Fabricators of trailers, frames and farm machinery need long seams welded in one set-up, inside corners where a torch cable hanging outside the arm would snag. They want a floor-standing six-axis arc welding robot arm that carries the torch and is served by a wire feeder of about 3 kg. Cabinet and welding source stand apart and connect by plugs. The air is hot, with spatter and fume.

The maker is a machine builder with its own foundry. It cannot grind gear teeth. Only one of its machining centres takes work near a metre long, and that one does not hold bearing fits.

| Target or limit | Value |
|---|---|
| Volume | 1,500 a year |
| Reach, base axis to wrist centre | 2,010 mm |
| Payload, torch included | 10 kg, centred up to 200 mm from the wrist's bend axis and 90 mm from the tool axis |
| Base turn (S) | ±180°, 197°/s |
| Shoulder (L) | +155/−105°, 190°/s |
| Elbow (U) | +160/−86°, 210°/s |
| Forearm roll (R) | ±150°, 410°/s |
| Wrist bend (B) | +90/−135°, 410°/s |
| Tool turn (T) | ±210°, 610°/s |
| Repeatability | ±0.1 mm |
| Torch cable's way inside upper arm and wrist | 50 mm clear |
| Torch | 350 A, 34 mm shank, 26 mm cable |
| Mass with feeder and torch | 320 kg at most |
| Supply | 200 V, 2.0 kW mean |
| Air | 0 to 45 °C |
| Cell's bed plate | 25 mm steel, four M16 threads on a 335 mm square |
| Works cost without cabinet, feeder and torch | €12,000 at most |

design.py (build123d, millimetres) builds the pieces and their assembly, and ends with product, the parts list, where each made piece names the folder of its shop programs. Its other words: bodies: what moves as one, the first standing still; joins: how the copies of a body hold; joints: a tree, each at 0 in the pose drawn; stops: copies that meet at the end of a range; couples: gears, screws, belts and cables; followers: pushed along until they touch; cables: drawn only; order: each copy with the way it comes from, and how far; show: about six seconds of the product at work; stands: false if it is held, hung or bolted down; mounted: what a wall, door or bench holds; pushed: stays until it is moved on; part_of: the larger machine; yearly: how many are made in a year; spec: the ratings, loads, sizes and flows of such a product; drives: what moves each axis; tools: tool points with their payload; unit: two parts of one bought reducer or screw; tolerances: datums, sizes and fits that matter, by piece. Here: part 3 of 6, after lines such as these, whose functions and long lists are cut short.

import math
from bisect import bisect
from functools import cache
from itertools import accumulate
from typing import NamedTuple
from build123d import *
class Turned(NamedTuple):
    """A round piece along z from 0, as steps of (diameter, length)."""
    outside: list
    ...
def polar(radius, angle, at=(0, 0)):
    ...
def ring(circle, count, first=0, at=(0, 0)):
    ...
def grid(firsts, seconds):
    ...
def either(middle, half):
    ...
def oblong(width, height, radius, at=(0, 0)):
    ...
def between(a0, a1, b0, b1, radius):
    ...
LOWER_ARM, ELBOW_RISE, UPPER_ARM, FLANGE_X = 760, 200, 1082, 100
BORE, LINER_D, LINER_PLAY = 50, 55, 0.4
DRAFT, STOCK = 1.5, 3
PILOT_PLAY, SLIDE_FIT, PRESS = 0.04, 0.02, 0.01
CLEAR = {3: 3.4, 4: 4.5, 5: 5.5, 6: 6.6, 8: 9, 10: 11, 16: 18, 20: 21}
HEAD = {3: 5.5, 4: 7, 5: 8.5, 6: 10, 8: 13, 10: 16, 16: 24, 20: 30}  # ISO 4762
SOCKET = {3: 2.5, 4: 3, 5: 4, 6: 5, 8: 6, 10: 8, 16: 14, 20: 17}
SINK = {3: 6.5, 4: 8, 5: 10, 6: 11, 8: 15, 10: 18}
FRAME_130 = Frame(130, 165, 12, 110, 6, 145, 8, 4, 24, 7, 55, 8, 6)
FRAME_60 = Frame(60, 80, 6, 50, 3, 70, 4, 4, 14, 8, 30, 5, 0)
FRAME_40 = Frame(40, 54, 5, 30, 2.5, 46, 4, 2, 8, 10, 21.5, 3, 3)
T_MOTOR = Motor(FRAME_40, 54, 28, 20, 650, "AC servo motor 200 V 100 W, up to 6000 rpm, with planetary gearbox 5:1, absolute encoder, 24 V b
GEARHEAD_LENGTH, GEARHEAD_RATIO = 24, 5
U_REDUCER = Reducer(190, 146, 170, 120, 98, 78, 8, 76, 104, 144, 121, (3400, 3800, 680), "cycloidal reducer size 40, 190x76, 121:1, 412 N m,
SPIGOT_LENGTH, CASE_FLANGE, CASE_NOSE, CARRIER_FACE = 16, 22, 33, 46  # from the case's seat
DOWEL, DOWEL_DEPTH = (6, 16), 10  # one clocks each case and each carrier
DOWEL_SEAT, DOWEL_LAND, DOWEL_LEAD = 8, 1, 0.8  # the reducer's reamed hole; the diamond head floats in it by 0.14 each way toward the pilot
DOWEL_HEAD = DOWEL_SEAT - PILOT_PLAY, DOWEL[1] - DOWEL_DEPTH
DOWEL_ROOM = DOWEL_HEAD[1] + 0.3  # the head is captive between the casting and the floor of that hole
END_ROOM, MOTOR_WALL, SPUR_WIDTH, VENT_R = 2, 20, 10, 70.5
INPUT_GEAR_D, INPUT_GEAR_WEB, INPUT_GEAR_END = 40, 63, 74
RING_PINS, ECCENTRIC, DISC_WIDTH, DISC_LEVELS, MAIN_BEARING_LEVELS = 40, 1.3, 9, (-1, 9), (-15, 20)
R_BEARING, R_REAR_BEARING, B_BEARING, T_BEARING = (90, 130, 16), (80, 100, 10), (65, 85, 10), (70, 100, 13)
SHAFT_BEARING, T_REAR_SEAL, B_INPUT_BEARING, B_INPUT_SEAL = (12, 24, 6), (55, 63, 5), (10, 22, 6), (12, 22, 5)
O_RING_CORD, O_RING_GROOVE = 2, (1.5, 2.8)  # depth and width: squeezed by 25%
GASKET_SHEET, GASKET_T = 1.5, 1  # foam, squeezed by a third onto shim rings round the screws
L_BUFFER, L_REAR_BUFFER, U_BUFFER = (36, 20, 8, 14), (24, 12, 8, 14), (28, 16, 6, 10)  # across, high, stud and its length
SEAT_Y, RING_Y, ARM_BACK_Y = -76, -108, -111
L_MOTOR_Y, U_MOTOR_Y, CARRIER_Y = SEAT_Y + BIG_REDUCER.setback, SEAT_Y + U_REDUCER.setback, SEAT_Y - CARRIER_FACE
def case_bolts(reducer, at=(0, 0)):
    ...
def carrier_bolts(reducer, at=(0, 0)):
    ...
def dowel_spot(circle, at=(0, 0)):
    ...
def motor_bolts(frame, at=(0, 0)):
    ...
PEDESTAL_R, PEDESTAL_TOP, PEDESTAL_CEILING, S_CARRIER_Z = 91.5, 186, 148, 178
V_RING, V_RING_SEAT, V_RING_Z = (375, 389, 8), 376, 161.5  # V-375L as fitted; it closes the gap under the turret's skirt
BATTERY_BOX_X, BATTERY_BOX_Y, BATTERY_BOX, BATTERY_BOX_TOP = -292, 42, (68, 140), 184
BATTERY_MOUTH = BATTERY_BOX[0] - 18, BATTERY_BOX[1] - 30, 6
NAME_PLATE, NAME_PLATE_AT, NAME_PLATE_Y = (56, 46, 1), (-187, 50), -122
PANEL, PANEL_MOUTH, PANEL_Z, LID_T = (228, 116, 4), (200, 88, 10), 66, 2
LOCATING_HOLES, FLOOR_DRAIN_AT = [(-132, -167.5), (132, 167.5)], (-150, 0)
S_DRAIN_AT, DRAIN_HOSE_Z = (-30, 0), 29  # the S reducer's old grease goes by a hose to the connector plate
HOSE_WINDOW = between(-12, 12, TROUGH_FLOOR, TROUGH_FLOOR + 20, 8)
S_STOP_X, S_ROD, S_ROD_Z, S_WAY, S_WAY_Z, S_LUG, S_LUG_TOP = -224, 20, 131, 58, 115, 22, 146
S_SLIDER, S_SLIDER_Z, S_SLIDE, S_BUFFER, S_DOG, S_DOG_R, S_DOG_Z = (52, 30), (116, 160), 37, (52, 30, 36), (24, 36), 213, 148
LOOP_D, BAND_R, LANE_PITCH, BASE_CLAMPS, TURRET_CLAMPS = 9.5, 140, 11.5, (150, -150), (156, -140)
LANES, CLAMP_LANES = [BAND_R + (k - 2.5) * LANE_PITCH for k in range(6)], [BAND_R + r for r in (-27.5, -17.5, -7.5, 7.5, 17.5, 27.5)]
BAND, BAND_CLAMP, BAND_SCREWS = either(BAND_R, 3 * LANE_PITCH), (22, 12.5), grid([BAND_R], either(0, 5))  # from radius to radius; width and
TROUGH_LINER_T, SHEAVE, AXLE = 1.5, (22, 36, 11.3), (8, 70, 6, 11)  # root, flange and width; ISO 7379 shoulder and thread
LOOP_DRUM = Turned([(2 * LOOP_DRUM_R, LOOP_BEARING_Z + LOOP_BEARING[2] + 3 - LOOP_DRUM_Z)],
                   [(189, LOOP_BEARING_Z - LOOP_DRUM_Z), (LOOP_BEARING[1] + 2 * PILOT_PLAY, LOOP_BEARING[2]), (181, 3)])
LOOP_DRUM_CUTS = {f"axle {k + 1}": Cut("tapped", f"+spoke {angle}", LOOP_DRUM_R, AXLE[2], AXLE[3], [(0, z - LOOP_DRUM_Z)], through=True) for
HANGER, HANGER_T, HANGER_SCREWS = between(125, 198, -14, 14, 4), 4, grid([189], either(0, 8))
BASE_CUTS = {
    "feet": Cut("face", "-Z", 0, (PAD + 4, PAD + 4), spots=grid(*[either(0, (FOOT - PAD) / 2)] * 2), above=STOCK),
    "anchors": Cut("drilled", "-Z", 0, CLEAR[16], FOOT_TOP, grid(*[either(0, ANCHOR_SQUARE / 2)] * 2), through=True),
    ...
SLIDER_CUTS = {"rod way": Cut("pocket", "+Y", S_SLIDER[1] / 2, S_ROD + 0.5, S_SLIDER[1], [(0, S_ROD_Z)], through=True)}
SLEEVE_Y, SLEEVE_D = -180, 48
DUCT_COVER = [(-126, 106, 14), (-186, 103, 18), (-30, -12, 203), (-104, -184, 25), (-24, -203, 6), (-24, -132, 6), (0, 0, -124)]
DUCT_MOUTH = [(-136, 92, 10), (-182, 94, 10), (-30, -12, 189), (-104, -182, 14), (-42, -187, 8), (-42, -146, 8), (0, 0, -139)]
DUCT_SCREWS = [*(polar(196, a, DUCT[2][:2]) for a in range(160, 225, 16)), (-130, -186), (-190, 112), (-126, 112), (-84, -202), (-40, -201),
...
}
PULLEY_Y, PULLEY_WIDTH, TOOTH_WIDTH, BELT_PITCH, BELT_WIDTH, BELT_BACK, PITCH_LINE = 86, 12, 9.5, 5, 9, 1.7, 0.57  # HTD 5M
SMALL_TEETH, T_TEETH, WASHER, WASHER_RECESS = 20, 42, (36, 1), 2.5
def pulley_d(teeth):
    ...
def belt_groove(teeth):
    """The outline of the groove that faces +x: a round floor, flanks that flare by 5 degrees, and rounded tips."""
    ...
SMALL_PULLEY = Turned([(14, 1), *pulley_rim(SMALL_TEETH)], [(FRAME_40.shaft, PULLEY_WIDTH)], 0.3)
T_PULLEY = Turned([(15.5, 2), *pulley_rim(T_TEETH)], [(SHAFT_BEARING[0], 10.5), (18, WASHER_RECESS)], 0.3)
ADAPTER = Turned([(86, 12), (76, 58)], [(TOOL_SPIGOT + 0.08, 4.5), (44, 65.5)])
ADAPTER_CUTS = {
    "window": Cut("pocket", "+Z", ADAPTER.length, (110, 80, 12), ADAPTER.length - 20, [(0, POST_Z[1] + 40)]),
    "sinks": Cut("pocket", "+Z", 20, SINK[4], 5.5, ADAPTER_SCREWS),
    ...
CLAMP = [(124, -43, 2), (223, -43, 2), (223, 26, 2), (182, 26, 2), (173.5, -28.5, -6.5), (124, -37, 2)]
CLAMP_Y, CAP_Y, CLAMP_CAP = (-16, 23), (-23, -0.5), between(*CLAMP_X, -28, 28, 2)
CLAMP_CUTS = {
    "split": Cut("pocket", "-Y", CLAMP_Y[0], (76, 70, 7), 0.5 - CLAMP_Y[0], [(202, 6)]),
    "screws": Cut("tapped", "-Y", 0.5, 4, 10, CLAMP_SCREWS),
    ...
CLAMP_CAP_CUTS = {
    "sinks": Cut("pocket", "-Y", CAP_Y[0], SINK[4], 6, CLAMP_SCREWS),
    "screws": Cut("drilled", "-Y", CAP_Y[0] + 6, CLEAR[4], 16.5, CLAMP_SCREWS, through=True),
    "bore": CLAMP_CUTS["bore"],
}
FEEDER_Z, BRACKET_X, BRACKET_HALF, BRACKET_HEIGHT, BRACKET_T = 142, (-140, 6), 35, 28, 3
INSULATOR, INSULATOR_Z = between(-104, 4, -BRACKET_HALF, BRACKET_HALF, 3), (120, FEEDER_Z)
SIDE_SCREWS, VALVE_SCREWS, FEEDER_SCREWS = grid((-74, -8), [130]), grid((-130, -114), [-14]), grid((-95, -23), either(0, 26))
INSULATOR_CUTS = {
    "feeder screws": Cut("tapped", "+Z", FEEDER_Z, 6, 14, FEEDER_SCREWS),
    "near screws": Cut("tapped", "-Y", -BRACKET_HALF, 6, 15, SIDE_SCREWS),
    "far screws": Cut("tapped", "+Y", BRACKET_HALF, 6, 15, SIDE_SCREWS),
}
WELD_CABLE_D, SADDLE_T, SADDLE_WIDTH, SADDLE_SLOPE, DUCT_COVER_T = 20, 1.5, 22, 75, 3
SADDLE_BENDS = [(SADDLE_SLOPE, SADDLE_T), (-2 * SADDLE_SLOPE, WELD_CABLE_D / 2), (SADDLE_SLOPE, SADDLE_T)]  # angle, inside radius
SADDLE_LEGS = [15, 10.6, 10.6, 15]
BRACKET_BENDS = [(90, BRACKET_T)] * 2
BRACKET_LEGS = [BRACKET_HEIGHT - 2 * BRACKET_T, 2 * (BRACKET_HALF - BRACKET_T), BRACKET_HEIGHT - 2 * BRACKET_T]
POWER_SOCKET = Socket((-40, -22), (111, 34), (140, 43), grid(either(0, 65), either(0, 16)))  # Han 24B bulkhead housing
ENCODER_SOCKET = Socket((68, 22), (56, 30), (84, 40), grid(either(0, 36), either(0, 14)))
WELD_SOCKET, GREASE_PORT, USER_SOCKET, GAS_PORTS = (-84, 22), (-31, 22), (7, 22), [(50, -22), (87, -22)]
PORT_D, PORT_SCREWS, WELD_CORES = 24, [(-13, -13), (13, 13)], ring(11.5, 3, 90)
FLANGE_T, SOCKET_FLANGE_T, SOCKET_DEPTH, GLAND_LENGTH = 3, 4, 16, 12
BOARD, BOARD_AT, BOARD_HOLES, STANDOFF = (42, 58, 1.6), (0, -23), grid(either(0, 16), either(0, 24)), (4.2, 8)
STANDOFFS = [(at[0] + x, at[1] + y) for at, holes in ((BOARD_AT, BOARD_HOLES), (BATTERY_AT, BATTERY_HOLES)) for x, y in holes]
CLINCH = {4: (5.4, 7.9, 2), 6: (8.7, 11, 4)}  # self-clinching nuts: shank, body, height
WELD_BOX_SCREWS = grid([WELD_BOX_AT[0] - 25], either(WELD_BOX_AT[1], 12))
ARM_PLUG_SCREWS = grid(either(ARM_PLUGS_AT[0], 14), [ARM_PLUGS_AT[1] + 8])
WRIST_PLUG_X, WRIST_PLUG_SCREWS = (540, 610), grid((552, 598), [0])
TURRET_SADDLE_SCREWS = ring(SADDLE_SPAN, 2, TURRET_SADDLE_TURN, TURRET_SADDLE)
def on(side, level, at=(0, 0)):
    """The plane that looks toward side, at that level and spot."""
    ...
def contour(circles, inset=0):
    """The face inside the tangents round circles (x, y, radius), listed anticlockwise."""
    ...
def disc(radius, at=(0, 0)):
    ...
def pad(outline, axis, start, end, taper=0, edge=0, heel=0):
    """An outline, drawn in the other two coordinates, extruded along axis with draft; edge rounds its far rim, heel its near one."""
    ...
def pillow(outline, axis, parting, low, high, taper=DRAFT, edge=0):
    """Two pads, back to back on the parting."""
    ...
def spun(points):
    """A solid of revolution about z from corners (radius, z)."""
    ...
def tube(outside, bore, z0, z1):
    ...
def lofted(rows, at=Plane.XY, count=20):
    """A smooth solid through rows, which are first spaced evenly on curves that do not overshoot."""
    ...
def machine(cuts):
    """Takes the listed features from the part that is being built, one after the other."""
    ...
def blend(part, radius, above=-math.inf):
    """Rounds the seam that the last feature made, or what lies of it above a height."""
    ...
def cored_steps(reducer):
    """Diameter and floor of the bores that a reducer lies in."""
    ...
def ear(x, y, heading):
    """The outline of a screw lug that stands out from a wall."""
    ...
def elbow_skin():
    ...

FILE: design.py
@cache
def elbow_rooms():
    back, front = LOOP_ROOM
    with BuildPart() as rooms:
        add(pad(contour(DOME, 6), "Y", SIDE_BOX_Y - 20, -26, edge=6))
        add(pad(between(back, front + 10, 100, 300, 5), "Y", -200, 0), mode=Mode.INTERSECT)
        add(pad(disc(NOSE_R, R_AXIS), "X", front, NOSE_X), mode=Mode.SUBTRACT)
        add(pad([(168, 148, 19), (206, 156, 11), (206, 162, 11)], "Y", SIDE_BOX_Y - 20, -64, edge=6))
        add(pad(between(CLIP_BRIDGE_Y - STOCK, -54, *either(CLIP_BRIDGE_Z, 18), 14), "X", back, front + 11), mode=Mode.SUBTRACT)  # carries the flat cable's fixed end
        add(pad(disc(LOOP_ROOM_R, R_AXIS), "X", back, front, edge=5, heel=5))
        add(pad(between(-44, 0, ELBOW_RISE + 44, ELBOW_RISE + LOOP_ROOM_R - 0.5, 5), "X", *either(RIBBON_X, SLIDE_BAND[0] / 2 - 0.5)))  # its way out of the spiral
        add(pad(between(-R_STOP_HALF, R_STOP_HALF, ELBOW_RISE, ELBOW_RISE + NOSE_R, 2), "X", back - 1, R_STOP_X + 7), mode=Mode.SUBTRACT)
        add(pad(disc(R_STOP_R, R_AXIS), "X", back, front))
        add(pad(disc(SPOOL_CHEEK / 2 - 1.5, R_AXIS), "X", front - 1, NOSE_X + 40))
        add(pad(disc(R_REAR_BEARING[1] / 2 - STOCK, R_AXIS), "X", 170, back + 1))
        add(pad(disc(R_STOP_R - 0.5, R_AXIS), "X", back, back - 4, 45))  # leads the rear bearing in
        add(pad([(*R_AXIS, 54), (*R_DRIVE, 36)], "X", ELBOW_BACK + 20, R_REAR_BEARING_X - 1))
        add(pad(disc(R_HUB_PLATE[0] / 2 + 3, R_DRIVE), "X", 170, 190, edge=4))
        add(pad(disc(33, R_AXIS), "X", ELBOW_BACK - 30, 160))
        add(pad(disc(R_BOX_SPIGOT / 2 - STOCK, R_DRIVE), "X", ELBOW_BACK - 20, 160))
        add(pad(STRUT_ROOM, "Y", -44, 36, edge=10, heel=10))
        add(pad(ROOT_ROOM, "Y", -58, 38, edge=8, heel=8))
        add(pad(between(204, 238, -52, 30, 10), "Z", 104, 150))
        add(pad(disc(12, U_LEAD_HOLE), "Y", 0, 85, 2))
        add(pad(disc(96), "Y", 90, U_MOTOR_Y + STOCK, 2, 5))
        for reach, level in cored_steps(U_REDUCER):
            add(pad(disc(reach / 2 - STOCK), "Y", RING_Y - STOCK - 1, level - STOCK, 2, 3))
    return rooms.part


def make_elbow_housing():
    with BuildPart() as housing:
        add(elbow_skin())
        add(elbow_rooms(), mode=Mode.SUBTRACT)
        machine(ELBOW_CUTS)
    return housing.part


def spout_core(length):
    """The spout is cast open, with stock for its bore."""
    spout = ELBOW_COVER_CUTS["spout"]
    return on(spout.side, spout.level - spout.depth, spout.spots[0]).location * pad(disc(spout.size / 2 - STOCK), "Z", 0, length, -DRAFT)


@cache
def elbow_cover_casting():
    rim = SIDE_BOX_Y - GASKET_T + 2
    with BuildPart() as cover:
        add(pad(DOME, "Y", rim, DOME_Y, DRAFT, DOME_EDGE))
        for lug in DOME_LUGS:
            add(pad(ear(*lug), "Y", rim, DOME_SEAT_Y - 1, 3))
        add(pad(contour(DOME, DOME_WALL), "Y", rim, DOME_Y + DOME_WALL, DRAFT, DOME_EDGE - DOME_WALL), mode=Mode.SUBTRACT)
        add([pad(disc(6, at), "Y", DOME_Y + DOME_WALL - 1, ELBOW_PLUG_Y + 2, 3) for at in ELBOW_PLUG_SCREWS])
        add(spout_core(ELBOW_COVER_CUTS["spout"].depth), mode=Mode.SUBTRACT)
    return cover.part


def make_elbow_cover():
    with BuildPart() as cover:
        add(elbow_cover_casting())
        machine(ELBOW_COVER_CUTS)
    return cover.part


@cache
def neck_skin():
    with BuildPart() as skin:
        add(lofted(NECK, count=40))
        add(pillow(between(NECK_X - 2.9, FORK_X + 2.9, -100, 100, 5), "Z", 0, -90, 90, 1.1), mode=Mode.INTERSECT)
        add(pad(oblong(*RIDGE, 10, (RIDGE_X, 0)), "Z", 30, RIDGE_Z + STOCK, DRAFT))
        add([pillow(disc(NECK_RIB[0], (x, side * y)), "Z", 0, -5, NECK_RIB[1], DRAFT, 4) for x, y in NECK_RIBS for side in (1, -1)])
    return skin.part


@cache
def neck_rooms():
    with BuildPart() as rooms:
        add(lofted(NECK_ROOM))
        add(pad(disc(LEAD_WAY / 2), "X", NECK_X - 40, FORK_X + 40))
        add(pad(oblong(RIDGE[0] - 36, 32, 10, (RIDGE_X, 0)), "Z", 36, RIDGE_Z + 30, 1.1))
    return rooms.part


def make_neck():
    with BuildPart() as neck:
        add(neck_skin())
        add(neck_rooms(), mode=Mode.SUBTRACT)
        machine(NECK_CUTS)
    return neck.part


@cache
def fork_skin():
    top = PRONG_RIM_Y + STOCK
    with BuildPart() as root:
        add(lofted([(692, -74, 74, -74, 74, 2, 0), (712, -76, 76, -77, 75, 2, 0), (750, -87, 87, -76, 75, 2.2, 0), (800, -92, 92, -72, 72, 2.4, 0)], Plane.XZ, 10))
        add(pillow([(701, -90, 5), (706, -90, 5), (806, -54, -62), (820, 14, 5), (820, 90, 5), (701, 90, 5)], "Y", 0, -top, top), mode=Mode.INTERSECT)
    with BuildPart() as skin:
        add(pillow(PRONG, "Y", 0, -top, top, FORK_DRAFT))
        add(root.part)
        for sign in (1, -1):  # belt rooms
            add(pad(contour(PRONG, PRONG_RIM), "Y", sign * top, sign * PRONG_FLOOR_Y, 2, 2), mode=Mode.SUBTRACT)
        add(pad(disc(B_RING_D / 2 + 4, B_AXIS), "Y", -PRONG_SEAT_Y, B_BOSS_Y - STOCK, 3))  # boss of the B bearing
    return skin.part


@cache
def fork_gap():
    """The torch cable's room between the prongs and under the motors."""
    with BuildPart() as gap:
        add(pad([(928, 0, FORK_GAP_Y), (1150, 0, FORK_GAP_Y)], "Z", -110, 130))
        add(pad([(804, 0, FORK_GAP_Y), (1000, 0, FORK_GAP_Y)], "Z", -110, 30, edge=18))
        add(pad([(0, -2, 54), (34, 10, 18), (-34, 10, 18)], "X", 830, 722, edge=10))
        add(pad(disc(BORE / 2 - STOCK), "X", 660, 730))
    return gap.part


@cache
def fork_motor_room():
    with BuildPart() as room:
        add(pad(between(722, 853, 36, 91, 8), "Y", -62, 62, edge=4, heel=4))
        for at, level in ((B_MOTOR_AT, 125), (T_MOTOR_AT, -125)):
            add(pad(oblong(44, 40, 8, at), "Y", math.copysign(55, level), level, DRAFT))
    return room.part


def make_fork():
    with BuildPart() as fork:
        add(fork_skin())
        add(fork_gap(), mode=Mode.SUBTRACT)
        add(fork_motor_room(), mode=Mode.SUBTRACT)
        machine(FORK_CUTS)
    return fork.part


@cache
def fork_cover_casting():
    rim = PRONG_RIM_Y + GASKET_T
    with BuildPart() as cover:
        add(pad(contour(PRONG, COVER_INSET), "Y", rim - 2, rim + COVER_HEIGHT, 3, 5))
        add(pad(contour(PRONG, PRONG_RIM), "Y", rim - 2, rim + COVER_HEIGHT - COVER_WALL, 3, 2), mode=Mode.SUBTRACT)
    return cover.part


def make_left_fork_cover():
    with BuildPart() as cover:
        add(fork_cover_casting())
        machine(fork_cover_cuts(1))
    return cover.part


def make_right_fork_cover():
    with BuildPart() as cover:
        mirror(fork_cover_casting(), Plane.XZ)
        machine(fork_cover_cuts(-1))
    return cover.part


@cache
def wrist_skin():
    front, half = WRIST_FACE + STOCK + 1, WRIST_HALF + STOCK
    cheek = [(0, 0, CHEEK_R), (front, -22, 14), (front, 22, 14)]
    plan = [(-50, 6 - half, 6), (front - 6, 6 - half, 6), (front - 6, half - 6, 6), (-50, half - 6, 6), (-50, THROAT[1] + 6, 6),
            (WRIST_BACK - 5, THROAT[1] - 5, -5), (WRIST_BACK - 2, THROAT[0] + 2, -2), (-50, THROAT[0] - 6, 6)]
    with BuildPart() as skin:
        add(pad(cheek, "Y", -half - 1, half + 1, edge=7, heel=7))
        add(pad(disc(WRIST_R), "X", WRIST_BACK - 6, front + 5))
        blend(skin, 4)
        add(pillow(plan, "Z", 0, -70, 70), mode=Mode.INTERSECT)
    return skin.part


def make_wrist_body():
    with BuildPart() as wrist:
        add(wrist_skin())
        machine(WRIST_CUTS)
    return wrist.part


# ================================================================ turned and milled pieces

def stepped(steps, edge, outward):
    """Corners (radius, z) along a row of steps, with every sharp edge chamfered."""
    corners, z = [], 0
    for k, (d, length) in enumerate(steps):
        for other, at, way in ((k - 1, z, 1), (k + 1, z + length, -1)):
            sharp = not 0 <= other < len(steps) or (d - steps[other][0]) * outward > 0
            corners += [(d / 2 - edge * outward, at), (d / 2, at + edge * way)][::way] if sharp else [(d / 2, at)]
        z += length
    return corners


def blank(piece):
    inside = stepped(piece.inside, piece.edge, -1) or [(0, 0), (0, piece.length)]
    with BuildPart() as part:
        with BuildSketch(Plane.XZ):
            Polygon(*stepped(piece.outside, piece.edge, 1), *inside[::-1], align=None)
        revolve(axis=Axis.Z)
        for d, start, width in piece.grooves:
            add(tube(d + 5, d, start, start + width), mode=Mode.SUBTRACT)
        for d, start, width in piece.recesses:
            bore_out(d, start, start + width)
    return part.part


def half_tooth(module, teeth, radius, backlash=BACKLASH):
    """Half the angle that a 20 degree involute tooth takes at a radius, less the backlash."""
    pressure = math.radians(20)
    there = math.acos(min(module * teeth / 2 * math.cos(pressure) / radius, 1))
    return math.degrees((math.pi / 2 - backlash / module) / teeth + math.tan(pressure) - pressure - math.tan(there) + there)


def tooth_gaps(gear):
    """What the hob takes from a blank."""
    pitch = gear.module * gear.teeth / 2
    root, tip = pitch - 1.25 * gear.module, pitch + 1.1 * gear.module
    foot = max(root, pitch * math.cos(math.radians(20)))
    flank = [(r, half_tooth(gear.module, gear.teeth, r)) for r in (root, foot, (foot + tip) / 2, tip)]
    left, right = [polar(r, a) for r, a in flank], [polar(r, 360 / gear.teeth - a) for r, a in flank]
    with BuildPart() as gap:
        with BuildSketch(Plane.XY.offset(gear.start)):
            with BuildLine():
                ThreePointArc(*left[1:])
                Polyline(left[3], polar(tip + 1, 180 / gear.teeth), right[3])
                ThreePointArc(*right[1:])
                Polyline(*dict.fromkeys([right[1], right[0], left[0], left[1]]))
            make_face()
        extrude(amount=gear.width)
    return [Rot(0, 0, k * 360 / gear.teeth) * gap.part.solid() for k in range(gear.teeth)]


def key_top(frame):
    return frame.shaft / 2 + 0.4 * frame.key


def motor_keyway(frame):
    """Width and reach of a hub's groove for the DIN 6885 key of that motor's shaft."""
    return frame.key, key_top(frame) + 0.2


SHAFT_KEYWAY = KEY[0], SHAFT_BEARING[0] / 2 + KEY_DEPTHS[1]


def keyway(size, z0, z1):
    width, reach = size
    return Solid.make_box(reach, width, z1 - z0, Plane((0, -width / 2, z0)))


def make_loop_drum():
    with BuildPart() as drum:
        add(blank(LOOP_DRUM))
        machine(LOOP_DRUM_CUTS)
    return drum.part


def make_s_motor_flange():
    with BuildPart() as flange:
        add(blank(S_FLANGE))
        machine(S_FLANGE_CUTS)
    return flange.part


def make_r_gear():
    with BuildPart() as gear:
        add(blank(R_GEAR))
        machine(R_GEAR_CUTS)
        add(tooth_gaps(R_GEAR_TEETH), mode=Mode.SUBTRACT)
    return gear.part


def make_r_pinion():
    with BuildPart() as pinion:
        add(blank(R_PINION))
        machine(R_PINION_CUTS)
        add(tooth_gaps(R_PINION_TEETH), mode=Mode.SUBTRACT)
    return pinion.part


def make_r_scissor_gear():
    with BuildPart() as gear:
        add(blank(R_SCISSOR))
        machine(R_SCISSOR_CUTS)
        add(tooth_gaps(R_SCISSOR_TEETH), mode=Mode.SUBTRACT)
    return gear.part


def make_r_shaft():
    with BuildPart() as shaft:
        add(blank(R_SHAFT))
        machine(R_SHAFT_CUTS)
    return shaft.part


def make_lead_spool():
    with BuildPart() as spool:
        add(blank(SPOOL))
        machine(SPOOL_CUTS)
    return spool.part


def make_r_flange():
    with BuildPart() as flange:
        add(blank(R_FLANGE))
        machine(R_FLANGE_CUTS)
    return flange.part


def make_r_bearing_cap():
    with BuildPart() as cap:
        add(blank(R_CAP))
        machine(R_CAP_CUTS)
    return cap.part


def make_bore_liner():
    return blank(LINER)

def make_t_ring_gear():
    with BuildPart() as gear:
        add(blank(T_GEAR))
        machine(T_GEAR_CUTS)
        add(tooth_gaps(T_GEAR_TEETH), mode=Mode.SUBTRACT)
    return gear.part


def make_t_scissor_gear():
    with BuildPart() as gear:
        add(blank(T_SCISSOR))
        machine(T_SCISSOR_CUTS)
        add(tooth_gaps(T_SCISSOR_TEETH), mode=Mode.SUBTRACT)
    return gear.part


def make_inner_spacer():
    return blank(INNER_SPACER)


def make_outer_spacer():
    return blank(OUTER_SPACER)


def make_t_pinion_shaft():
    with BuildPart() as shaft:
        add(blank(T_PINION))
        machine(T_PINION_CUTS)
        add(tooth_gaps(T_PINION_TEETH), mode=Mode.SUBTRACT)
    return shaft.part


def make_t_input_shaft():
    with BuildPart() as shaft:
        add(blank(T_INPUT))
        machine(T_INPUT_CUTS)
    return shaft.part


def make_b_input_shaft():
    with BuildPart() as shaft:
        add(blank(B_SHAFT))
        machine(B_SHAFT_CUTS)
    return shaft.part


def make_b_input_cover():
    with BuildPart() as cover:
        add(blank(B_COVER))
        machine(B_COVER_CUTS)
    return cover.part


def make_tool_flange():
    with BuildPart() as flange:
        add(blank(TOOL_FLANGE))
        machine(TOOL_FLANGE_CUTS)
    return flange.part


def make_t_bearing_cap():
    with BuildPart() as cap:
        add(blank(T_CAP))
        machine(T_CAP_CUTS)
    return cap.part


def make_trunnion():
    with BuildPart() as trunnion:
        add(blank(TRUNNION))
        machine(TRUNNION_CUTS)
    return trunnion.part


def make_pulley(piece, teeth, key):
    with BuildPart() as pulley:
        add(blank(piece))
        groove = pad(belt_groove(teeth), "Z", piece.length - TOOTH_WIDTH, piece.length)
        with PolarLocations(0, teeth):
            add(groove, mode=Mode.SUBTRACT)
        add(keyway(key, 0, piece.length), mode=Mode.SUBTRACT)
    return pulley.part


def make_small_pulley():
    return make_pulley(SMALL_PULLEY, SMALL_TEETH, motor_keyway(FRAME_40))


def make_t_pulley():
    return make_pulley(T_PULLEY, T_TEETH, SHAFT_KEYWAY)


def make_torch_adapter():
    with BuildPart() as adapter:
        add(blank(ADAPTER))
        machine(ADAPTER_CUTS)
    return adapter.part


def make_torch_clamp():
    with BuildPart() as clamp:
        add(pad(CLAMP, "Y", *CLAMP_Y))
        machine(CLAMP_CUTS)
    return clamp.part


def make_torch_clamp_cap():
    with BuildPart() as cap:
        add(pad(CLAMP_CAP, "Y", *CAP_Y))
        machine(CLAMP_CAP_CUTS)
    return cap.part


def slider_block():
    return pad(between(*either(0, S_SLIDER[0] / 2), *S_SLIDER_Z, 2), "Y", *either(0, S_SLIDER[1] / 2))


def make_s_stop_slider():
    with BuildPart() as slider:
        add(slider_block())
        machine(SLIDER_CUTS)
    return slider.part


def make_feeder_insulator():
    with BuildPart() as block:
        add(pad(INSULATOR, "Z", *INSULATOR_Z))
        machine(INSULATOR_CUTS)
    return block.part


# ================================================================ sheet pieces

def pierce(d, spots):
    """Round holes in the sketch that is being drawn."""
    with Locations(*spots):
        Circle(d / 2, mode=Mode.SUBTRACT)


def around(centres, offsets):
    return [(x + a, y + b) for x, y in centres for a, b in offsets]


SOCKETS, PORTS = (POWER_SOCKET, ENCODER_SOCKET), [USER_SOCKET, WELD_SOCKET, GREASE_PORT, *GAS_PORTS]
SOCKET_SCREWS = [at for socket in SOCKETS for at in around([socket.at], socket.screws)] + around(PORTS, PORT_SCREWS)
PANEL_SCREWS = around([(0, -PANEL_Z)], BASE_CUTS["panel screws"].spots)
LID_SCREWS = around([(-BATTERY_BOX_X, -BATTERY_BOX_Y)], BASE_CUTS["lid screws"].spots)


def make_connector_plate():
    with BuildPart() as plate:
        with BuildSketch():
            RectangleRounded(*PANEL[:2], 5)
            for socket in SOCKETS:
                with Locations(socket.at):
                    RectangleRounded(socket.body[0] + 1, socket.body[1] + 1, 3, mode=Mode.SUBTRACT)
            pierce(PORT_D + 1, PORTS)
            pierce(4, SOCKET_SCREWS)
            pierce(6, PANEL_SCREWS)
        extrude(amount=PANEL[2])
    return plate.part


def make_battery_lid():
    with BuildPart() as lid:
        with BuildSketch():
            RectangleRounded(BATTERY_BOX[0] - 2, BATTERY_BOX[1] - 2, 7)
            pierce(5, LID_SCREWS)
            pierce(STANDOFF[0], STANDOFFS)
        extrude(amount=LID_T)
    return lid.part


def make_name_plate():
    with BuildPart() as plate:
        with BuildSketch():
            RectangleRounded(*NAME_PLATE[:2], 4)
            pierce(CLEAR[3], around([(-NAME_PLATE_AT[0], -NAME_PLATE_AT[1])], BASE_CUTS["plate screws"].spots))
        extrude(amount=NAME_PLATE[2])
    return plate.part


def make_tag(hole):
    with BuildPart() as tag:
        with BuildSketch():
            RectangleRounded(22, 22, 3)
            pierce(hole, [(0, 0)])
        extrude(amount=NAME_PLATE[2])
    return tag.part


def make_zero_tag():
    return make_tag(CLEAR[4])


def make_grease_tag():
    return make_tag(CLEAR[8])


def make_duct_cover():
    with BuildPart() as cover:
        with BuildSketch():
            add(contour(DUCT_COVER))
            add(disc(L_REAR_BUFFER[0] / 2, L_REAR_BUFFER_AT))
            pierce(6, DUCT_SCREWS)
            pierce(CLEAR[L_REAR_BUFFER[2]], [L_REAR_BUFFER_AT])
            pierce(CLINCH[6][0], TURRET_SADDLE_SCREWS)
            pierce(CLINCH[4][0], WELD_BOX_SCREWS)
            pierce(CLEAR[4], ARM_PLUG_SCREWS)
            pierce(28, [WELD_BOX_AT])
        extrude(amount=DUCT_COVER_T)
    return cover.part


def make_neck_cover():
    with BuildPart() as cover:
        with BuildSketch():
            RectangleRounded(RIDGE[0] - 4, RIDGE[1] - 3, 8)
            pierce(CLEAR[4], around([(-RIDGE_X, 0)], NECK_COVER_SCREWS + WRIST_PLUG_SCREWS))
        extrude(amount=LID_T)
    return cover.part


def make_motor_plate():
    with BuildPart() as plate:
        with BuildSketch():
            RectangleRounded(*MOTOR_PLATE[:2], 5)
            pierce(FRAME_40.pilot + 0.3, [(0, 0)])
            pierce(FRAME_40.screw, motor_bolts(FRAME_40))
            with Locations(*PLATE_SLOTS):  # the slots tension the belt
                SlotOverall(8.5, CLEAR[4], mode=Mode.SUBTRACT)
        extrude(amount=MOTOR_PLATE[2])
    return plate.part


def make_retaining_disc():
    with BuildPart() as washer:  # holds a wheel on its shaft, and is the outer flange of a small pulley
        with BuildSketch():
            Circle(WASHER[0] / 2)
            pierce(CLEAR[3], [(0, 0)])
        extrude(amount=WASHER[1])
    return washer.part


def make_r_hub_plate():
    with BuildPart() as plate:
        with BuildSketch():
            Circle(R_HUB_PLATE[0] / 2)
            pierce(CLEAR[5], R_OUTPUT_SCREWS)
        extrude(amount=R_HUB_PLATE[1])
    return plate.part


def make_bearing_keeper():
    with BuildPart() as keeper:  # holds the T pinion's bearing in against the thrust of the mitre gears
        with BuildSketch():
            add(contour([(*at, 4) for at in KEEPER_SCREWS]))
            pierce(20, [(T_PINION_Y, 0)])
            pierce(CLEAR[3], KEEPER_SCREWS)
        extrude(amount=KEEPER_T)
    return keeper.part


def make_trough_liner():
    with BuildPart() as liner:
        with BuildSketch():
            Circle(BAND[1])
            pierce(2 * BAND[0], [(0, 0)])
            pierce(5, BASE_CUTS["clamp screws"].spots)
            pierce(10, [FLOOR_DRAIN_AT])
        extrude(amount=TROUGH_LINER_T)
    return liner.part


def make_band_hanger():
    with BuildPart() as hanger:
        with BuildSketch():
            add(contour(HANGER))
            pierce(4, BAND_SCREWS)
            pierce(CLEAR[5], HANGER_SCREWS)
        extrude(amount=HANGER_T)
    return hanger.part


def make_panel_gasket():
    with BuildPart() as gasket:
        with BuildSketch():
            RectangleRounded(PANEL[0] + 2, PANEL[1] + 5, 5)
            RectangleRounded(*PANEL_MOUTH, mode=Mode.SUBTRACT)
            pierce(10, PANEL_SCREWS)
        extrude(amount=GASKET_SHEET)
    return gasket.part


def make_lid_gasket():
    with BuildPart() as gasket:
        with BuildSketch():
            RectangleRounded(BATTERY_BOX[0] - 2, BATTERY_BOX[1] - 2, 7)
            RectangleRounded(*BATTERY_MOUTH, mode=Mode.SUBTRACT)
            pierce(8, LID_SCREWS)
        extrude(amount=GASKET_SHEET)
    return gasket.part


def make_duct_gasket():
    with BuildPart() as gasket:
        with BuildSketch():
            add(contour(DUCT_COVER))
            add(contour(DUCT_MOUTH), mode=Mode.SUBTRACT)
            with Locations(*DUCT_SCREWS):
                Circle(8)
            add(disc(L_REAR_BUFFER[0] / 2, L_REAR_BUFFER_AT))
            pierce(10, DUCT_SCREWS)
            pierce(14, [L_REAR_BUFFER_AT])
        extrude(amount=GASKET_SHEET)
    return gasket.part


def make_neck_gasket():
    with BuildPart() as gasket:
        with BuildSketch():
            RectangleRounded(RIDGE[0] - 4, RIDGE[1] - 2, 6)
            RectangleRounded(RIDGE[0] - 38, 30, 10, mode=Mode.SUBTRACT)
            pierce(8, around([(-RIDGE_X, 0)], NECK_COVER_SCREWS))
        extrude(amount=GASKET_SHEET)
    return gasket.part


def make_fork_gasket():
    with BuildPart() as gasket:
        with BuildSketch():
            add(contour(PRONG, COVER_INSET))
            add(contour(PRONG, PRONG_RIM), mode=Mode.SUBTRACT)
            pierce(8, PRONG_SCREWS)
        extrude(amount=GASKET_SHEET)
    return gasket.part


def make_elbow_gasket():
    with BuildPart() as gasket:
        with BuildSketch():
            add(contour(DOME))
            add(contour(DOME, 6), mode=Mode.SUBTRACT)
            with Locations(*DOME_SCREWS):
                Circle(DOME_LUG + 1)
            pierce(10, DOME_SCREWS)
        extrude(amount=GASKET_SHEET)
    return gasket.part


def folded(legs, bends, t, heading=0):
    """The section of a strip, centred on x = 0 with its lowest edge at y = 0: straight legs with bends between them."""
    at, under, over = (0, 0), [], []
    for leg, (angle, radius) in zip(legs, [*bends, (0, 0)]):
        end = polar(leg, heading, at)
        under.append(Edge.make_line(at, end))
        over.append(Edge.make_line(polar(t, heading + 90, at), polar(t, heading + 90, end)))
        at = end
        if angle:
            r = radius + t if angle > 0 else -radius
            centre = polar(r, heading + 90, at)
            for edges, reach in ((under, r), (over, r - t)):
                edges.append(Edge.make_three_point_arc(*(polar(reach, heading - 90 + angle * f, centre) for f in (0, 0.5, 1))))
            heading += angle
            at = polar(r, heading - 90, centre)
    face = Face(Wire([*under, *over, Edge.make_line(under[0] @ 0, over[0] @ 0), Edge.make_line(under[-1] @ 1, over[-1] @ 1)]))
    box = face.bounding_box()
    return Pos(-box.center().X, -box.min.Y) * face


def make_cable_saddle():
    with BuildPart() as saddle:
        add(pad(folded(SADDLE_LEGS, SADDLE_BENDS, SADDLE_T), "Y", *either(0, SADDLE_WIDTH / 2)))
        with Locations(*ring(SADDLE_SPAN, 2)):
            Hole(CLEAR[6] / 2)
    return saddle.part


def make_feeder_bracket():
    with BuildPart() as bracket:
        add(pad(folded(BRACKET_LEGS, BRACKET_BENDS, BRACKET_T, -90), "X", *BRACKET_X))
        with Locations(*ELBOW_CUTS["pad screws"].spots):
            Hole(CLEAR[6] / 2)
        with Locations(*VALVE_SCREWS):
            Hole(CLEAR[4] / 2)
        for x, z in SIDE_SCREWS:
            add(pad(disc(3.5, (x, z - FEEDER_PAD_Z)), "Y", -50, 50), mode=Mode.SUBTRACT)
    return bracket.part


def make_battery_board():
    with BuildPart() as board:
        with BuildSketch():
            Rectangle(*BOARD[:2])
            pierce(3.2, BOARD_HOLES)
        extrude(amount=BOARD[2])
    return board.part


# ================================================================ bought parts

def bore_out(d, z0, z1, spots=((0, 0),)):
    add([pad(disc(d / 2, at), "Z", z0, z1) for at in spots], mode=Mode.SUBTRACT)


def countersink(m, spots, level):
    with Locations(*((*at, level) for at in spots)):
        CounterSinkHole(CLEAR[m] / 2, 1.125 * m, level, 90)


def hexagon(across, z0, z1):
    return pad(Face(Wire.make_polygon(ring(across / math.cos(math.pi / 6), 6))), "Z", z0, z1)


@cache
def make_screw(standard, m, length):
    r, tip = m / 2, min(0.12 * m, 0.6)
    head, top, key = {
        "ISO4762": ([(r, 0), (HEAD[m] / 2, 0), (HEAD[m] / 2, 0.9 * m), (HEAD[m] * 0.45, m)], m, SOCKET[m]),
        "ISO7380": ([(r, 0), (0.95 * m, 0), (0.95 * m, 0.08 * m), (0.86 * m, 0.22 * m), (0.42 * m, 0.55 * m)], 0.55 * m, 0.62 * m),
        "ISO10642": ([(r, -0.625 * m), (1.125 * m, 0)], 0, 0.62 * m),
    }[standard]
    with BuildPart() as screw:
        add(spun([(0, -length), (r - tip, -length), (r, tip - length), *head, (0, top)]))
        add(hexagon(key, 0.45 * top + 0.55 * head[0][1], top), mode=Mode.SUBTRACT)
    return screw.part


def make_ring(bore, outside, width):
    with BuildPart() as part:
        add(tube(outside, bore, 0, width))
    return part.part


def make_bearing_ring(bearing, outer):
    """The outer ring is drawn with its rolling elements and seals."""
    bore, outside, width = bearing
    parting = bore + 0.32 * (outside - bore)
    return blank(Turned([(outside if outer else parting, width)], [(parting + 0.06 if outer else bore, width)], 0.3))


def make_oil_seal(seal):
    bore, outside, width = seal
    a, b = bore / 2, outside / 2
    with BuildPart() as part:  # lip and rim drawn as fitted, without their overlap
        add(spun([(a + 1, 0), (b, 0), (b, width), (b - 1, width), (b - 1, 1.5), (a + 2, 1.5), (a + 2, width - 1), (a, width - 1), (a, width / 2)]))
    return part.part


def make_o_ring(bore):
    with BuildPart() as part:
        Torus((bore + O_RING_CORD) / 2, O_RING_CORD / 2)
    return part.part


def make_clinch_nut(m):
    shank, body, height = CLINCH[m]
    with BuildPart() as nut:
        add(tube(body, m, 0, height))
        add(tube(shank, m, -0.9, 0))
    return nut.part


def make_plug(m, head, height):
    with BuildPart() as plug:
        add(spun([(0, -m), (m / 2, -m), (m / 2, 0), (head / 2, 0), (head / 2, height - 1), (head / 2 - 1, height), (0, height)]))
        add(hexagon(0.6 * m, height - 3, height), mode=Mode.SUBTRACT)
    return plug.part


def make_buffer(d, height, m, stud):
    with BuildPart() as buffer:
        add(spun([(0, -stud), (m / 2, -stud), (m / 2, 0), (d / 2, 0), (d / 2, height / 4), (0.44 * d, height), (0, height)]))
    return buffer.part


def make_s_stop_buffer():
    with BuildPart() as buffer:
        add(pad(oblong(S_BUFFER[0], S_BUFFER[2], 6), "Z", *either(0, S_BUFFER[1] / 2)))
        add(pad(disc(S_ROD / 2 - 0.04), "Y", *either(0, S_BUFFER[2])), mode=Mode.SUBTRACT)
    return buffer.part


def make_hose_fitting():
    with BuildPart() as fitting:
        add(hexagon(14, 0, 18))
        add(pad(disc(5), "Z", 0, -10))
        bore_out(6, -10, 18)
        bore_out(8, 4, 18)
    return fitting.part


def make_band_clamp():
    with BuildPart() as clamp:  # its halves are drawn as one, and closed on the lines
        add(pad(between(*BAND, *either(0, BAND_CLAMP[0] / 2), 2), "Z", 0, BAND_CLAMP[1]))
        add([pad(disc(LOOP_D / 2, (lane, BAND_CLAMP[1] / 2)), "Y", *either(0, BAND_CLAMP[0])) for lane in CLAMP_LANES], mode=Mode.SUBTRACT)
        countersink(4, BAND_SCREWS, BAND_CLAMP[1])
    return clamp.part


def make_sheave():
    root, flange, width = SHEAVE
    groove = (LOOP_D + 0.3) / 2
    with BuildPart() as sheave:
        with BuildSketch(Plane.XZ):
            with Locations((AXLE[0] / 2 + 0.05, 0)):
                Rectangle((flange - AXLE[0]) / 2 - 0.05, width, align=(Align.MIN, Align.CENTER))
            with Locations((root / 2, 0)):
                SlotOverall(flange, 2 * groove, align=(Align.MIN, Align.CENTER), mode=Mode.SUBTRACT)
        revolve(axis=Axis.Z)
    return sheave.part


def make_shoulder_screw():
    d, length, m, thread = AXLE
    with BuildPart() as screw:
        add(Pos(0, 0, -thread) * blank(Turned([(m, thread), (d, length), (HEAD[d], 5.5)], edge=0.3)))
        add(hexagon(d / 2, length + 2, length + 5.5), mode=Mode.SUBTRACT)
    return screw.part


def make_v_ring():
    a, b, height = V_RING[0] / 2, V_RING[1] / 2, V_RING[2]
    with BuildPart() as seal:  # its lip is drawn as fitted; free, it stands 2.5 higher
        add(spun([(a, 0), (b - 1.5, 0), (b - 1.5, 4.5), (a + 2, 5), (b, height - 0.8), (b, height), (b - 1, height), (a, 5.5)]))
    return seal.part


def keyed_shaft(frame, start, end):
    """A shaft end with its key and centre thread."""
    with BuildPart() as shaft:
        add(pad(disc(frame.shaft / 2 - 0.01), "Z", start, end))
        add(Solid.make_box(key_top(frame), frame.key - 0.02, end - start - 3, Plane((0, 0.01 - frame.key / 2, start + 2))))
        bore_out(frame.end_screw or 3, end - 3 * (frame.end_screw or 3), end)
    return shaft.part


def motor_section(frame):
    with BuildSketch() as section:
        RegularPolygon(frame.square * 0.475, 8, major_radius=False, rotation=22.5)
        fillet(section.vertices(), frame.square / 10)
    return section.face()


def motor_levels(motor):
    """Behind the flange: where the stator begins, and where stator, brake and encoder end."""
    return [-v for v in accumulate([GEARHEAD_LENGTH * (motor is T_MOTOR), motor.stator, motor.brake, motor.encoder])]


def motor_plug(motor, encoder):
    """The middle of the face on which a lead arrives, and the plug's width."""
    levels, square = motor_levels(motor), motor.frame.square
    width = square / 10 + (7 if encoder else 12)
    return (square * 0.475 + (4 if encoder else 14), 0, (levels[3] if encoder else levels[1]) + width / 2 + 3), width


def motor_flange(frame, length):
    with BuildPart() as flange:
        add(pad(oblong(frame.square, frame.square, 1), "Z", -length, 0))
        add(pad(disc(frame.corners / 2), "Z", -length, 0), mode=Mode.INTERSECT)
        add(pad(disc(frame.pilot / 2 - 0.02), "Z", 0, frame.pilot_length))
        bore_out(CLEAR[frame.screw], -length, 0, motor_bolts(frame))
    return flange.part


def make_stator(motor):
    frame, (front, back, _, _) = motor.frame, motor_levels(motor)
    with BuildPart() as stator:
        add(pad(motor_section(frame), "Z", back, front))
        if motor is not T_MOTOR:
            add(motor_flange(frame, frame.plate))
        if frame is not FRAME_40:
            (reach, _, z), width = motor_plug(motor, False)
            add(pad(oblong(width * 1.4, width, 2, (0, z)), "X", 0, reach))
        bore_out(frame.square * 0.55 + 1, back + frame.plate, front - frame.plate)
        bore_out(frame.shaft + 3.06, back, frame.pilot_length)
    return stator.part


def make_rotor(motor):
    frame, (front, back, brake, _) = motor.frame, motor_levels(motor)
    with BuildPart() as rotor:
        add(pad(disc(frame.square * 0.275), "Z", back + frame.plate + 1, front - frame.plate - 1))
        add(pad(disc(frame.shaft / 2 + 1.5), "Z", brake - 8, front + frame.shoulder))
        if motor is not T_MOTOR:
            add(keyed_shaft(frame, frame.shoulder, frame.shaft_length))
    return rotor.part


def make_brake(motor):
    frame, (_, front, back, _) = motor.frame, motor_levels(motor)
    with BuildPart() as brake:
        add(pad(motor_section(frame), "Z", front, back, edge=1, heel=1))
        bore_out(frame.shaft + 4, back, front)
    return brake.part


def make_encoder(motor):
    frame, (_, _, front, back) = motor.frame, motor_levels(motor)
    with BuildPart() as encoder:
        add(pad(disc(frame.square * 0.28 + 8), "Z", front, back, edge=frame.square / 20))
        if frame is not FRAME_40:
            (reach, _, z), width = motor_plug(motor, True)
            add(pad(oblong(width * 1.4, width, 2, (0, z)), "X", 0, reach))
        bore_out(frame.square * 0.5, back + 6, front)
    return encoder.part


def make_gearhead_case():
    with BuildPart() as case:
        add(motor_flange(FRAME_40, FRAME_40.plate))
        add(pad(disc(19), "Z", -GEARHEAD_LENGTH, 0))
        bore_out(31, -GEARHEAD_LENGTH, -6)
        bore_out(FRAME_40.shaft + 3.06, -6, FRAME_40.pilot_length)
    return case.part


def make_gearhead_carrier():
    with BuildPart() as carrier:
        add(pad(disc(15), "Z", 1 - GEARHEAD_LENGTH, -7))
        add(pad(disc(FRAME_40.shaft / 2 + 1.5), "Z", -7, FRAME_40.shoulder))
        add(keyed_shaft(FRAME_40, FRAME_40.shoulder, FRAME_40.shaft_length))
        bore_out(FRAME_40.shaft + 4, -GEARHEAD_LENGTH, FRAME_40.shoulder + 1 - GEARHEAD_LENGTH)
    return carrier.part


def pin_circle(reducer):
    return reducer.spigot - 16


def crank_spots(reducer, first=0):
    return ring((reducer.rear + INPUT_GEAR_D + 1) / 2, 3, first)


def make_reducer_case(reducer):
    with BuildPart() as case:
        add(tube(reducer.spigot - PILOT_PLAY, pin_circle(reducer), -SPIGOT_LENGTH, CASE_NOSE))
        add(tube(reducer.flange, pin_circle(reducer), 0, CASE_FLANGE))
        add([pad(disc(2.5, at), "Z", DISC_LEVELS[0], DISC_LEVELS[1] + DISC_WIDTH) for at in ring(pin_circle(reducer), RING_PINS)])
        add(tube(reducer.spigot, reducer.case_ring, *either(-8, O_RING_GROOVE[1] / 2)), mode=Mode.SUBTRACT)
        bore_out(DOWEL_SEAT, 0, DOWEL_ROOM, dowel_spot(reducer.case_circle))
        bore_out(CLEAR[reducer.screw], 0, CASE_FLANGE, case_bolts(reducer))
    return case.part


def make_reducer_carrier(reducer):
    """Two flanges, joined by three posts; the three crankshafts and their spur gears are drawn as one with it."""
    low, high = MAIN_BEARING_LEVELS
    with BuildPart() as carrier:
        add(tube(reducer.carrier - PILOT_PLAY, INPUT_GEAR_D + 1, low, low + 13))
        add(tube(reducer.carrier - PILOT_PLAY, INPUT_GEAR_D + 1, high - 1, CARRIER_FACE))
        add([pad(disc(reducer.carrier / 16, at), "Z", low, high) for first in (0, 60) for at in crank_spots(reducer, first)])
        add(tube(reducer.rear + 1, INPUT_GEAR_D + 0.5, SPUR_WIDTH - reducer.tail, low))
        add([pad(disc((reducer.rear - INPUT_GEAR_D - 1) / 4, at), "Z", -reducer.tail, SPUR_WIDTH - reducer.tail) for at in crank_spots(reducer)])
        add(tube(*either(reducer.face_ring + O_RING_CORD, O_RING_GROOVE[1])[::-1], CARRIER_FACE - O_RING_GROOVE[0], CARRIER_FACE), mode=Mode.SUBTRACT)
        bore_out(reducer.face_ring - 8, CARRIER_FACE - 4, CARRIER_FACE)
        bore_out(DOWEL_SEAT, CARRIER_FACE - DOWEL_ROOM, CARRIER_FACE, dowel_spot(reducer.carrier_circle))
        bore_out(reducer.screw, CARRIER_FACE - 20, CARRIER_FACE, carrier_bolts(reducer))
    return carrier.part


def make_cycloid_disc(reducer):
    lobes = RING_PINS - 1
    mean = pin_circle(reducer) / 2 - 2.7 - 2 * ECCENTRIC  # the lobes stand just clear of the pins
    wave = [polar(mean + ECCENTRIC * (0, 1, 0, -1)[k % 4], k * 90 / lobes, (ECCENTRIC, 0)) for k in range(4 * lobes + 1)]
    with BuildPart() as part:
        add(pad(Face(Wire([Edge.make_three_point_arc(*wave[k:k + 3]) for k in range(0, 4 * lobes, 2)])), "Z", 0, DISC_WIDTH))
        bore_out(reducer.carrier / 8, 0, DISC_WIDTH, crank_spots(reducer) + crank_spots(reducer, 60))
        bore_out(INPUT_GEAR_D + 5, 0, DISC_WIDTH)
    return part.part


def make_main_bearing(reducer):
    return make_ring(reducer.carrier + 0.02, pin_circle(reducer), 12)


def make_input_gear():
    with BuildPart() as gear:
        add(pad(disc(INPUT_GEAR_D / 2), "Z", FRAME_130.shoulder, INPUT_GEAR_END, edge=1))
        bore_out(FRAME_130.shaft, 0, FRAME_130.shaft_length + 1)
        add(keyway(motor_keyway(FRAME_130), 0, FRAME_130.shaft_length + 1), mode=Mode.SUBTRACT)
        bore_out(CLEAR[6], 0, INPUT_GEAR_END)
        bore_out(SINK[6], INPUT_GEAR_WEB, INPUT_GEAR_END)
    return gear.part


R_BOX_END, R_CAM_END = R_PINION_X - ELBOW_BACK + R_BOX_LENGTH, FRAME_60.shaft_length + 0.5
B_OUTPUT_FACE = WRIST_CUTS["reducer screws"].level - PRONG_SEAT_Y


def make_r_gearbox_case():
    with BuildPart() as case:
        add(pad(oblong(FRAME_60.square, FRAME_60.square, 5), "Z", 0, R_BOX_LENGTH))
        add(pad(disc(R_BOX_D / 2), "Z", R_BOX_LENGTH - R_BOX_FLANGE, R_BOX_LENGTH))
        add(pad(disc((R_BOX_SPIGOT - PILOT_PLAY) / 2), "Z", R_BOX_LENGTH, R_BOX_END - 3))
        bore_out(FRAME_60.pilot, 0, R_BOX_END - 10)
        bore_out(R_OUTPUT_D + 0.06, 0, R_BOX_END)
        bore_out(4, 0, 11, motor_bolts(FRAME_60))
        bore_out(CLEAR[4], 0, R_BOX_LENGTH, ring(R_BOX_CIRCLE, 4))
    return case.part


def make_r_flexspline():
    with BuildPart() as cup:
        add(pad(disc(24.5), "Z", 12, R_BOX_END - 11))
        add(pad(disc(R_OUTPUT_D / 2), "Z", 12, R_BOX_END))
        add(pad(disc((R_OUTPUT_SPIGOT - SLIDE_FIT) / 2), "Z", R_BOX_END, R_BOX_END + 5, edge=0.5))
        bore_out(46, 12, R_BOX_END - 15)
        bore_out(5, R_BOX_END - 11, R_BOX_END, R_OUTPUT_SCREWS)
    return cup.part


def make_r_wave_generator():
    with BuildPart() as cam:
        add(tube(45, FRAME_60.shaft, FRAME_60.shoulder, R_CAM_END))
        add(keyway(motor_keyway(FRAME_60), 0, R_CAM_END), mode=Mode.SUBTRACT)
    return cam.part


def make_b_circular_spline():
    """The output, with the bearing's inner ring."""
    with BuildPart() as part:
        add(tube(B_OUTPUT_D - PILOT_PLAY, 50.06, B_OUTPUT_FACE, 2.9))
        bore_out(4, B_OUTPUT_FACE, B_OUTPUT_FACE + 8, ring(B_OUTPUT_CIRCLE, 12))
    return part.part

def make_b_flexspline():
    """The fixed part: the hat, with the bearing's outer ring."""
    with BuildPart() as part:
        add(tube(B_RING_D, B_OUTPUT_D + 0.02, 0, B_FLANGE_T))
        add(tube(B_PILOT - PILOT_PLAY, B_OUTPUT_D + 0.02, -6, 0))
        add(tube(B_PILOT, B_OUTPUT_D, 3, B_FLANGE_T))
        add(tube(B_PILOT, 49, 3, 3.5))
        add(tube(50, 49, B_CAM[0], 3))
        bore_out(CLEAR[3], 0, B_FLANGE_T, B_RING_SCREWS)
    return part.part


def make_b_wave_generator():
    with BuildPart() as cam:
        add(tube(48.94, B_CAM_BORE, *B_CAM))
        bore_out(3, *B_CAM, B_CAM_SCREWS)
    return cam.part


def make_mitre_gear():
    """Straight bevel gear with its apex at the origin."""
    cone = MITRE.module * MITRE.teeth / math.sqrt(2)
    toe = 1 - MITRE.width / cone

    def heel(height, across=0):
        return Vector((cone + height) / math.sqrt(2), across, (cone - height) / math.sqrt(2))

    heights = [MITRE.module * f for f in (-1.4, -0.6, 0, 0.5, 0.95)]
    flank = [(h, (cone + h) * math.radians(half_tooth(MITRE.module, MITRE.teeth * math.sqrt(2), cone + h, MITRE_PLAY))) for h in heights]
    section = [heel(h, w) for h, w in flank] + [heel(h, -w) for h, w in flank[::-1]]
    tooth = Solid.make_loft([Wire.make_polygon([p * f for p in section]) for f in (toe, 1)], True)
    root, bore, hub = heel(-1.25 * MITRE.module), SHAFT_BEARING[0] / 2, MITRE_HUB / 2
    with BuildPart() as gear:
        add(spun([(bore, MITRE.start), (root.X / root.Z * MITRE.start, MITRE.start), (root.X, root.Z), (root.X - 1.5, root.Z + 1.8), (hub, root.Z + 1.8),
                  (hub, MITRE_BACK), (bore, MITRE_BACK)]))
        with PolarLocations(0, MITRE.teeth):
            add(tooth)
        add(Rot(0, 0, 90) * keyway(SHAFT_KEYWAY, 0, MITRE_BACK), mode=Mode.SUBTRACT)
    return gear.part


def make_belt(motor, teeth):
    wheels = [(*motor, pulley_d(SMALL_TEETH) / 2 + 0.02), (*B_AXIS, pulley_d(teeth) / 2 + 0.02)]
    with BuildPart() as belt:  # drawn without its teeth
        with BuildSketch():
            add(contour(wheels, -BELT_BACK))
            add(contour(wheels), mode=Mode.SUBTRACT)
        extrude(amount=BELT_WIDTH)
    return belt.part


def make_key(size, floor):
    with BuildPart() as key:
        with Locations((0, floor)):
            Box(*size, align=(Align.CENTER, Align.MIN, Align.MIN))
    return key.part


def make_die_spring(scissors):
    """Flat wire, with ground and chamfered ends, at its fitted length."""
    (wide, thick), pitch = scissors.wire, SPRING_FITTED / SPRING_TURNS
    mean = (scissors.spring - wide) / 2
    with BuildPart() as spring:
        with BuildLine() as coil:
            Helix(pitch, SPRING_FITTED, mean)
        with BuildSketch(Plane.XZ):
            with Locations((mean, 0)):
                Rectangle(wide, thick)
        sweep(path=coil.wire(), is_frenet=True)
        add(blank(Turned([(scissors.spring + 0.4, SPRING_FITTED)], edge=1)), mode=Mode.INTERSECT)
    return spring.part


def make_dowel(d, length):
    return blank(Turned([(d, length)], edge=0.4))


def make_reducer_pin():
    """The shank is pressed in up to the head. That is a diamond with two narrow lands, which clock the reducer and leave its centre to the pilot."""
    d, height = DOWEL_HEAD
    tip = math.sqrt(d ** 2 - DOWEL_LAND ** 2) / 2 + DOWEL_LAND / 2 / math.tan(math.radians(30))
    waist = tip * math.tan(math.radians(30))
    with BuildPart() as pin:
        with BuildSketch(Plane.XY.offset(DOWEL_DEPTH)):
            Circle(d / 2)
        extrude(amount=height)
        chamfer(pin.edges().sort_by(Axis.Z)[-1], DOWEL_LEAD)
        with BuildSketch(Plane.XY.offset(DOWEL_DEPTH)):
            Polygon((waist, 0), (0, tip), (-waist, 0), (0, -tip))
        extrude(amount=height, mode=Mode.INTERSECT)
        add(make_dowel(DOWEL[0], DOWEL_DEPTH))
    return pin.part


def make_diamond_pin(size, pressed):
    """Its end is relieved toward the round pin, so that it clocks a joint without fighting that for the centre."""
    d, length = size
    with BuildPart() as pin:
        add(make_dowel(d, length))
        with BuildSketch(Plane.XY.offset(pressed)):
            Circle(d)
            Polygon((0.4 * d, 0), (0, 0.625 * d), (-0.4 * d, 0), (0, -0.625 * d), mode=Mode.SUBTRACT)
        extrude(amount=length, mode=Mode.SUBTRACT)
    return pin.part


def make_core_plug():
    seat = ARM_CUTS["core plugs"]
    with BuildPart() as plug:  # sold about 0.3 over its bore, drawn 0.09 over
        add(pad(disc(seat.size / 2 + 0.045), "Z", 0, -seat.depth, edge=2))
        add(pad(disc(seat.size / 2 - 1.5), "Z", 0, 1.5 - seat.depth, edge=1), mode=Mode.SUBTRACT)
    return plug.part


def make_grommet(ways):
    with BuildPart() as grommet:
        add(blank(Turned([(GROMMET_D + 4, 2), (GROMMET_D + 1, 6)])))
        for d, at in ways:
            bore_out(d, 0, 8, [at])
    return grommet.part


def make_hose_grommet():
    ends = 1.5 - PEDESTAL_R, 9.5 - PEDESTAL_R
    with BuildPart() as grommet:
        add(pad(contour(HOSE_WINDOW, -0.6), "X", *ends))
        add(pad(disc(4, (0, DRAIN_HOSE_Z)), "X", *ends), mode=Mode.SUBTRACT)
    return grommet.part


def make_harness_clamp():
    with BuildPart() as clamp:
        add(pad(between(-30, 30, TUNNEL_Y, ARM_FLOOR_Y - 1.5, 3), "Z", *either(0, SADDLE_WIDTH / 2)))
        bore_out(SLEEVE_D, -SADDLE_WIDTH, SADDLE_WIDTH, [(0, SLEEVE_Y)])
        add([pad(disc(3, at), "Y", TUNNEL_Y, TUNNEL_Y + 11) for at in ring(SADDLE_SPAN, 2)], mode=Mode.SUBTRACT)
    return clamp.part


def make_lead_clip():
    with BuildPart() as clip:  # drawn closed on the cable
        add(pad(oblong(*LEAD_CLIP[:2], 3), "Z", 0, LEAD_CLIP[2]))
        Box(RIBBON[0], LEAD_CLIP[1], 2 * RIBBON[1], mode=Mode.SUBTRACT)
        countersink(3, grid(LEAD_CLIP_SCREWS, [0]), LEAD_CLIP[2])
    return clip.part


def make_slide_band():
    width, t = SLIDE_BAND
    with BuildPart() as band:
        with BuildSketch(Plane.XZ):
            with Locations((LOOP_ROOM_R - t / 2 - SLIDE_FIT, 0)):
                Rectangle(t, width)
        revolve(axis=Axis.Z, revolution_arc=360 + SLIDE_BAND_GAP[0] - SLIDE_BAND_GAP[1])
    return band.part


def make_cabinet_socket(size):
    width, height = size.body
    with BuildPart() as socket:
        add(pad(oblong(width, height, 3), "Z", -SOCKET_DEPTH, 27))
        add(pad(oblong(*size.flange, 4), "Z", 0, SOCKET_FLANGE_T))
        add(pad(oblong(width - 5, height - 5, 2), "Z", 12, 27), mode=Mode.SUBTRACT)
        bore_out(CLEAR[4], 0, SOCKET_FLANGE_T, size.screws)
    return socket.part
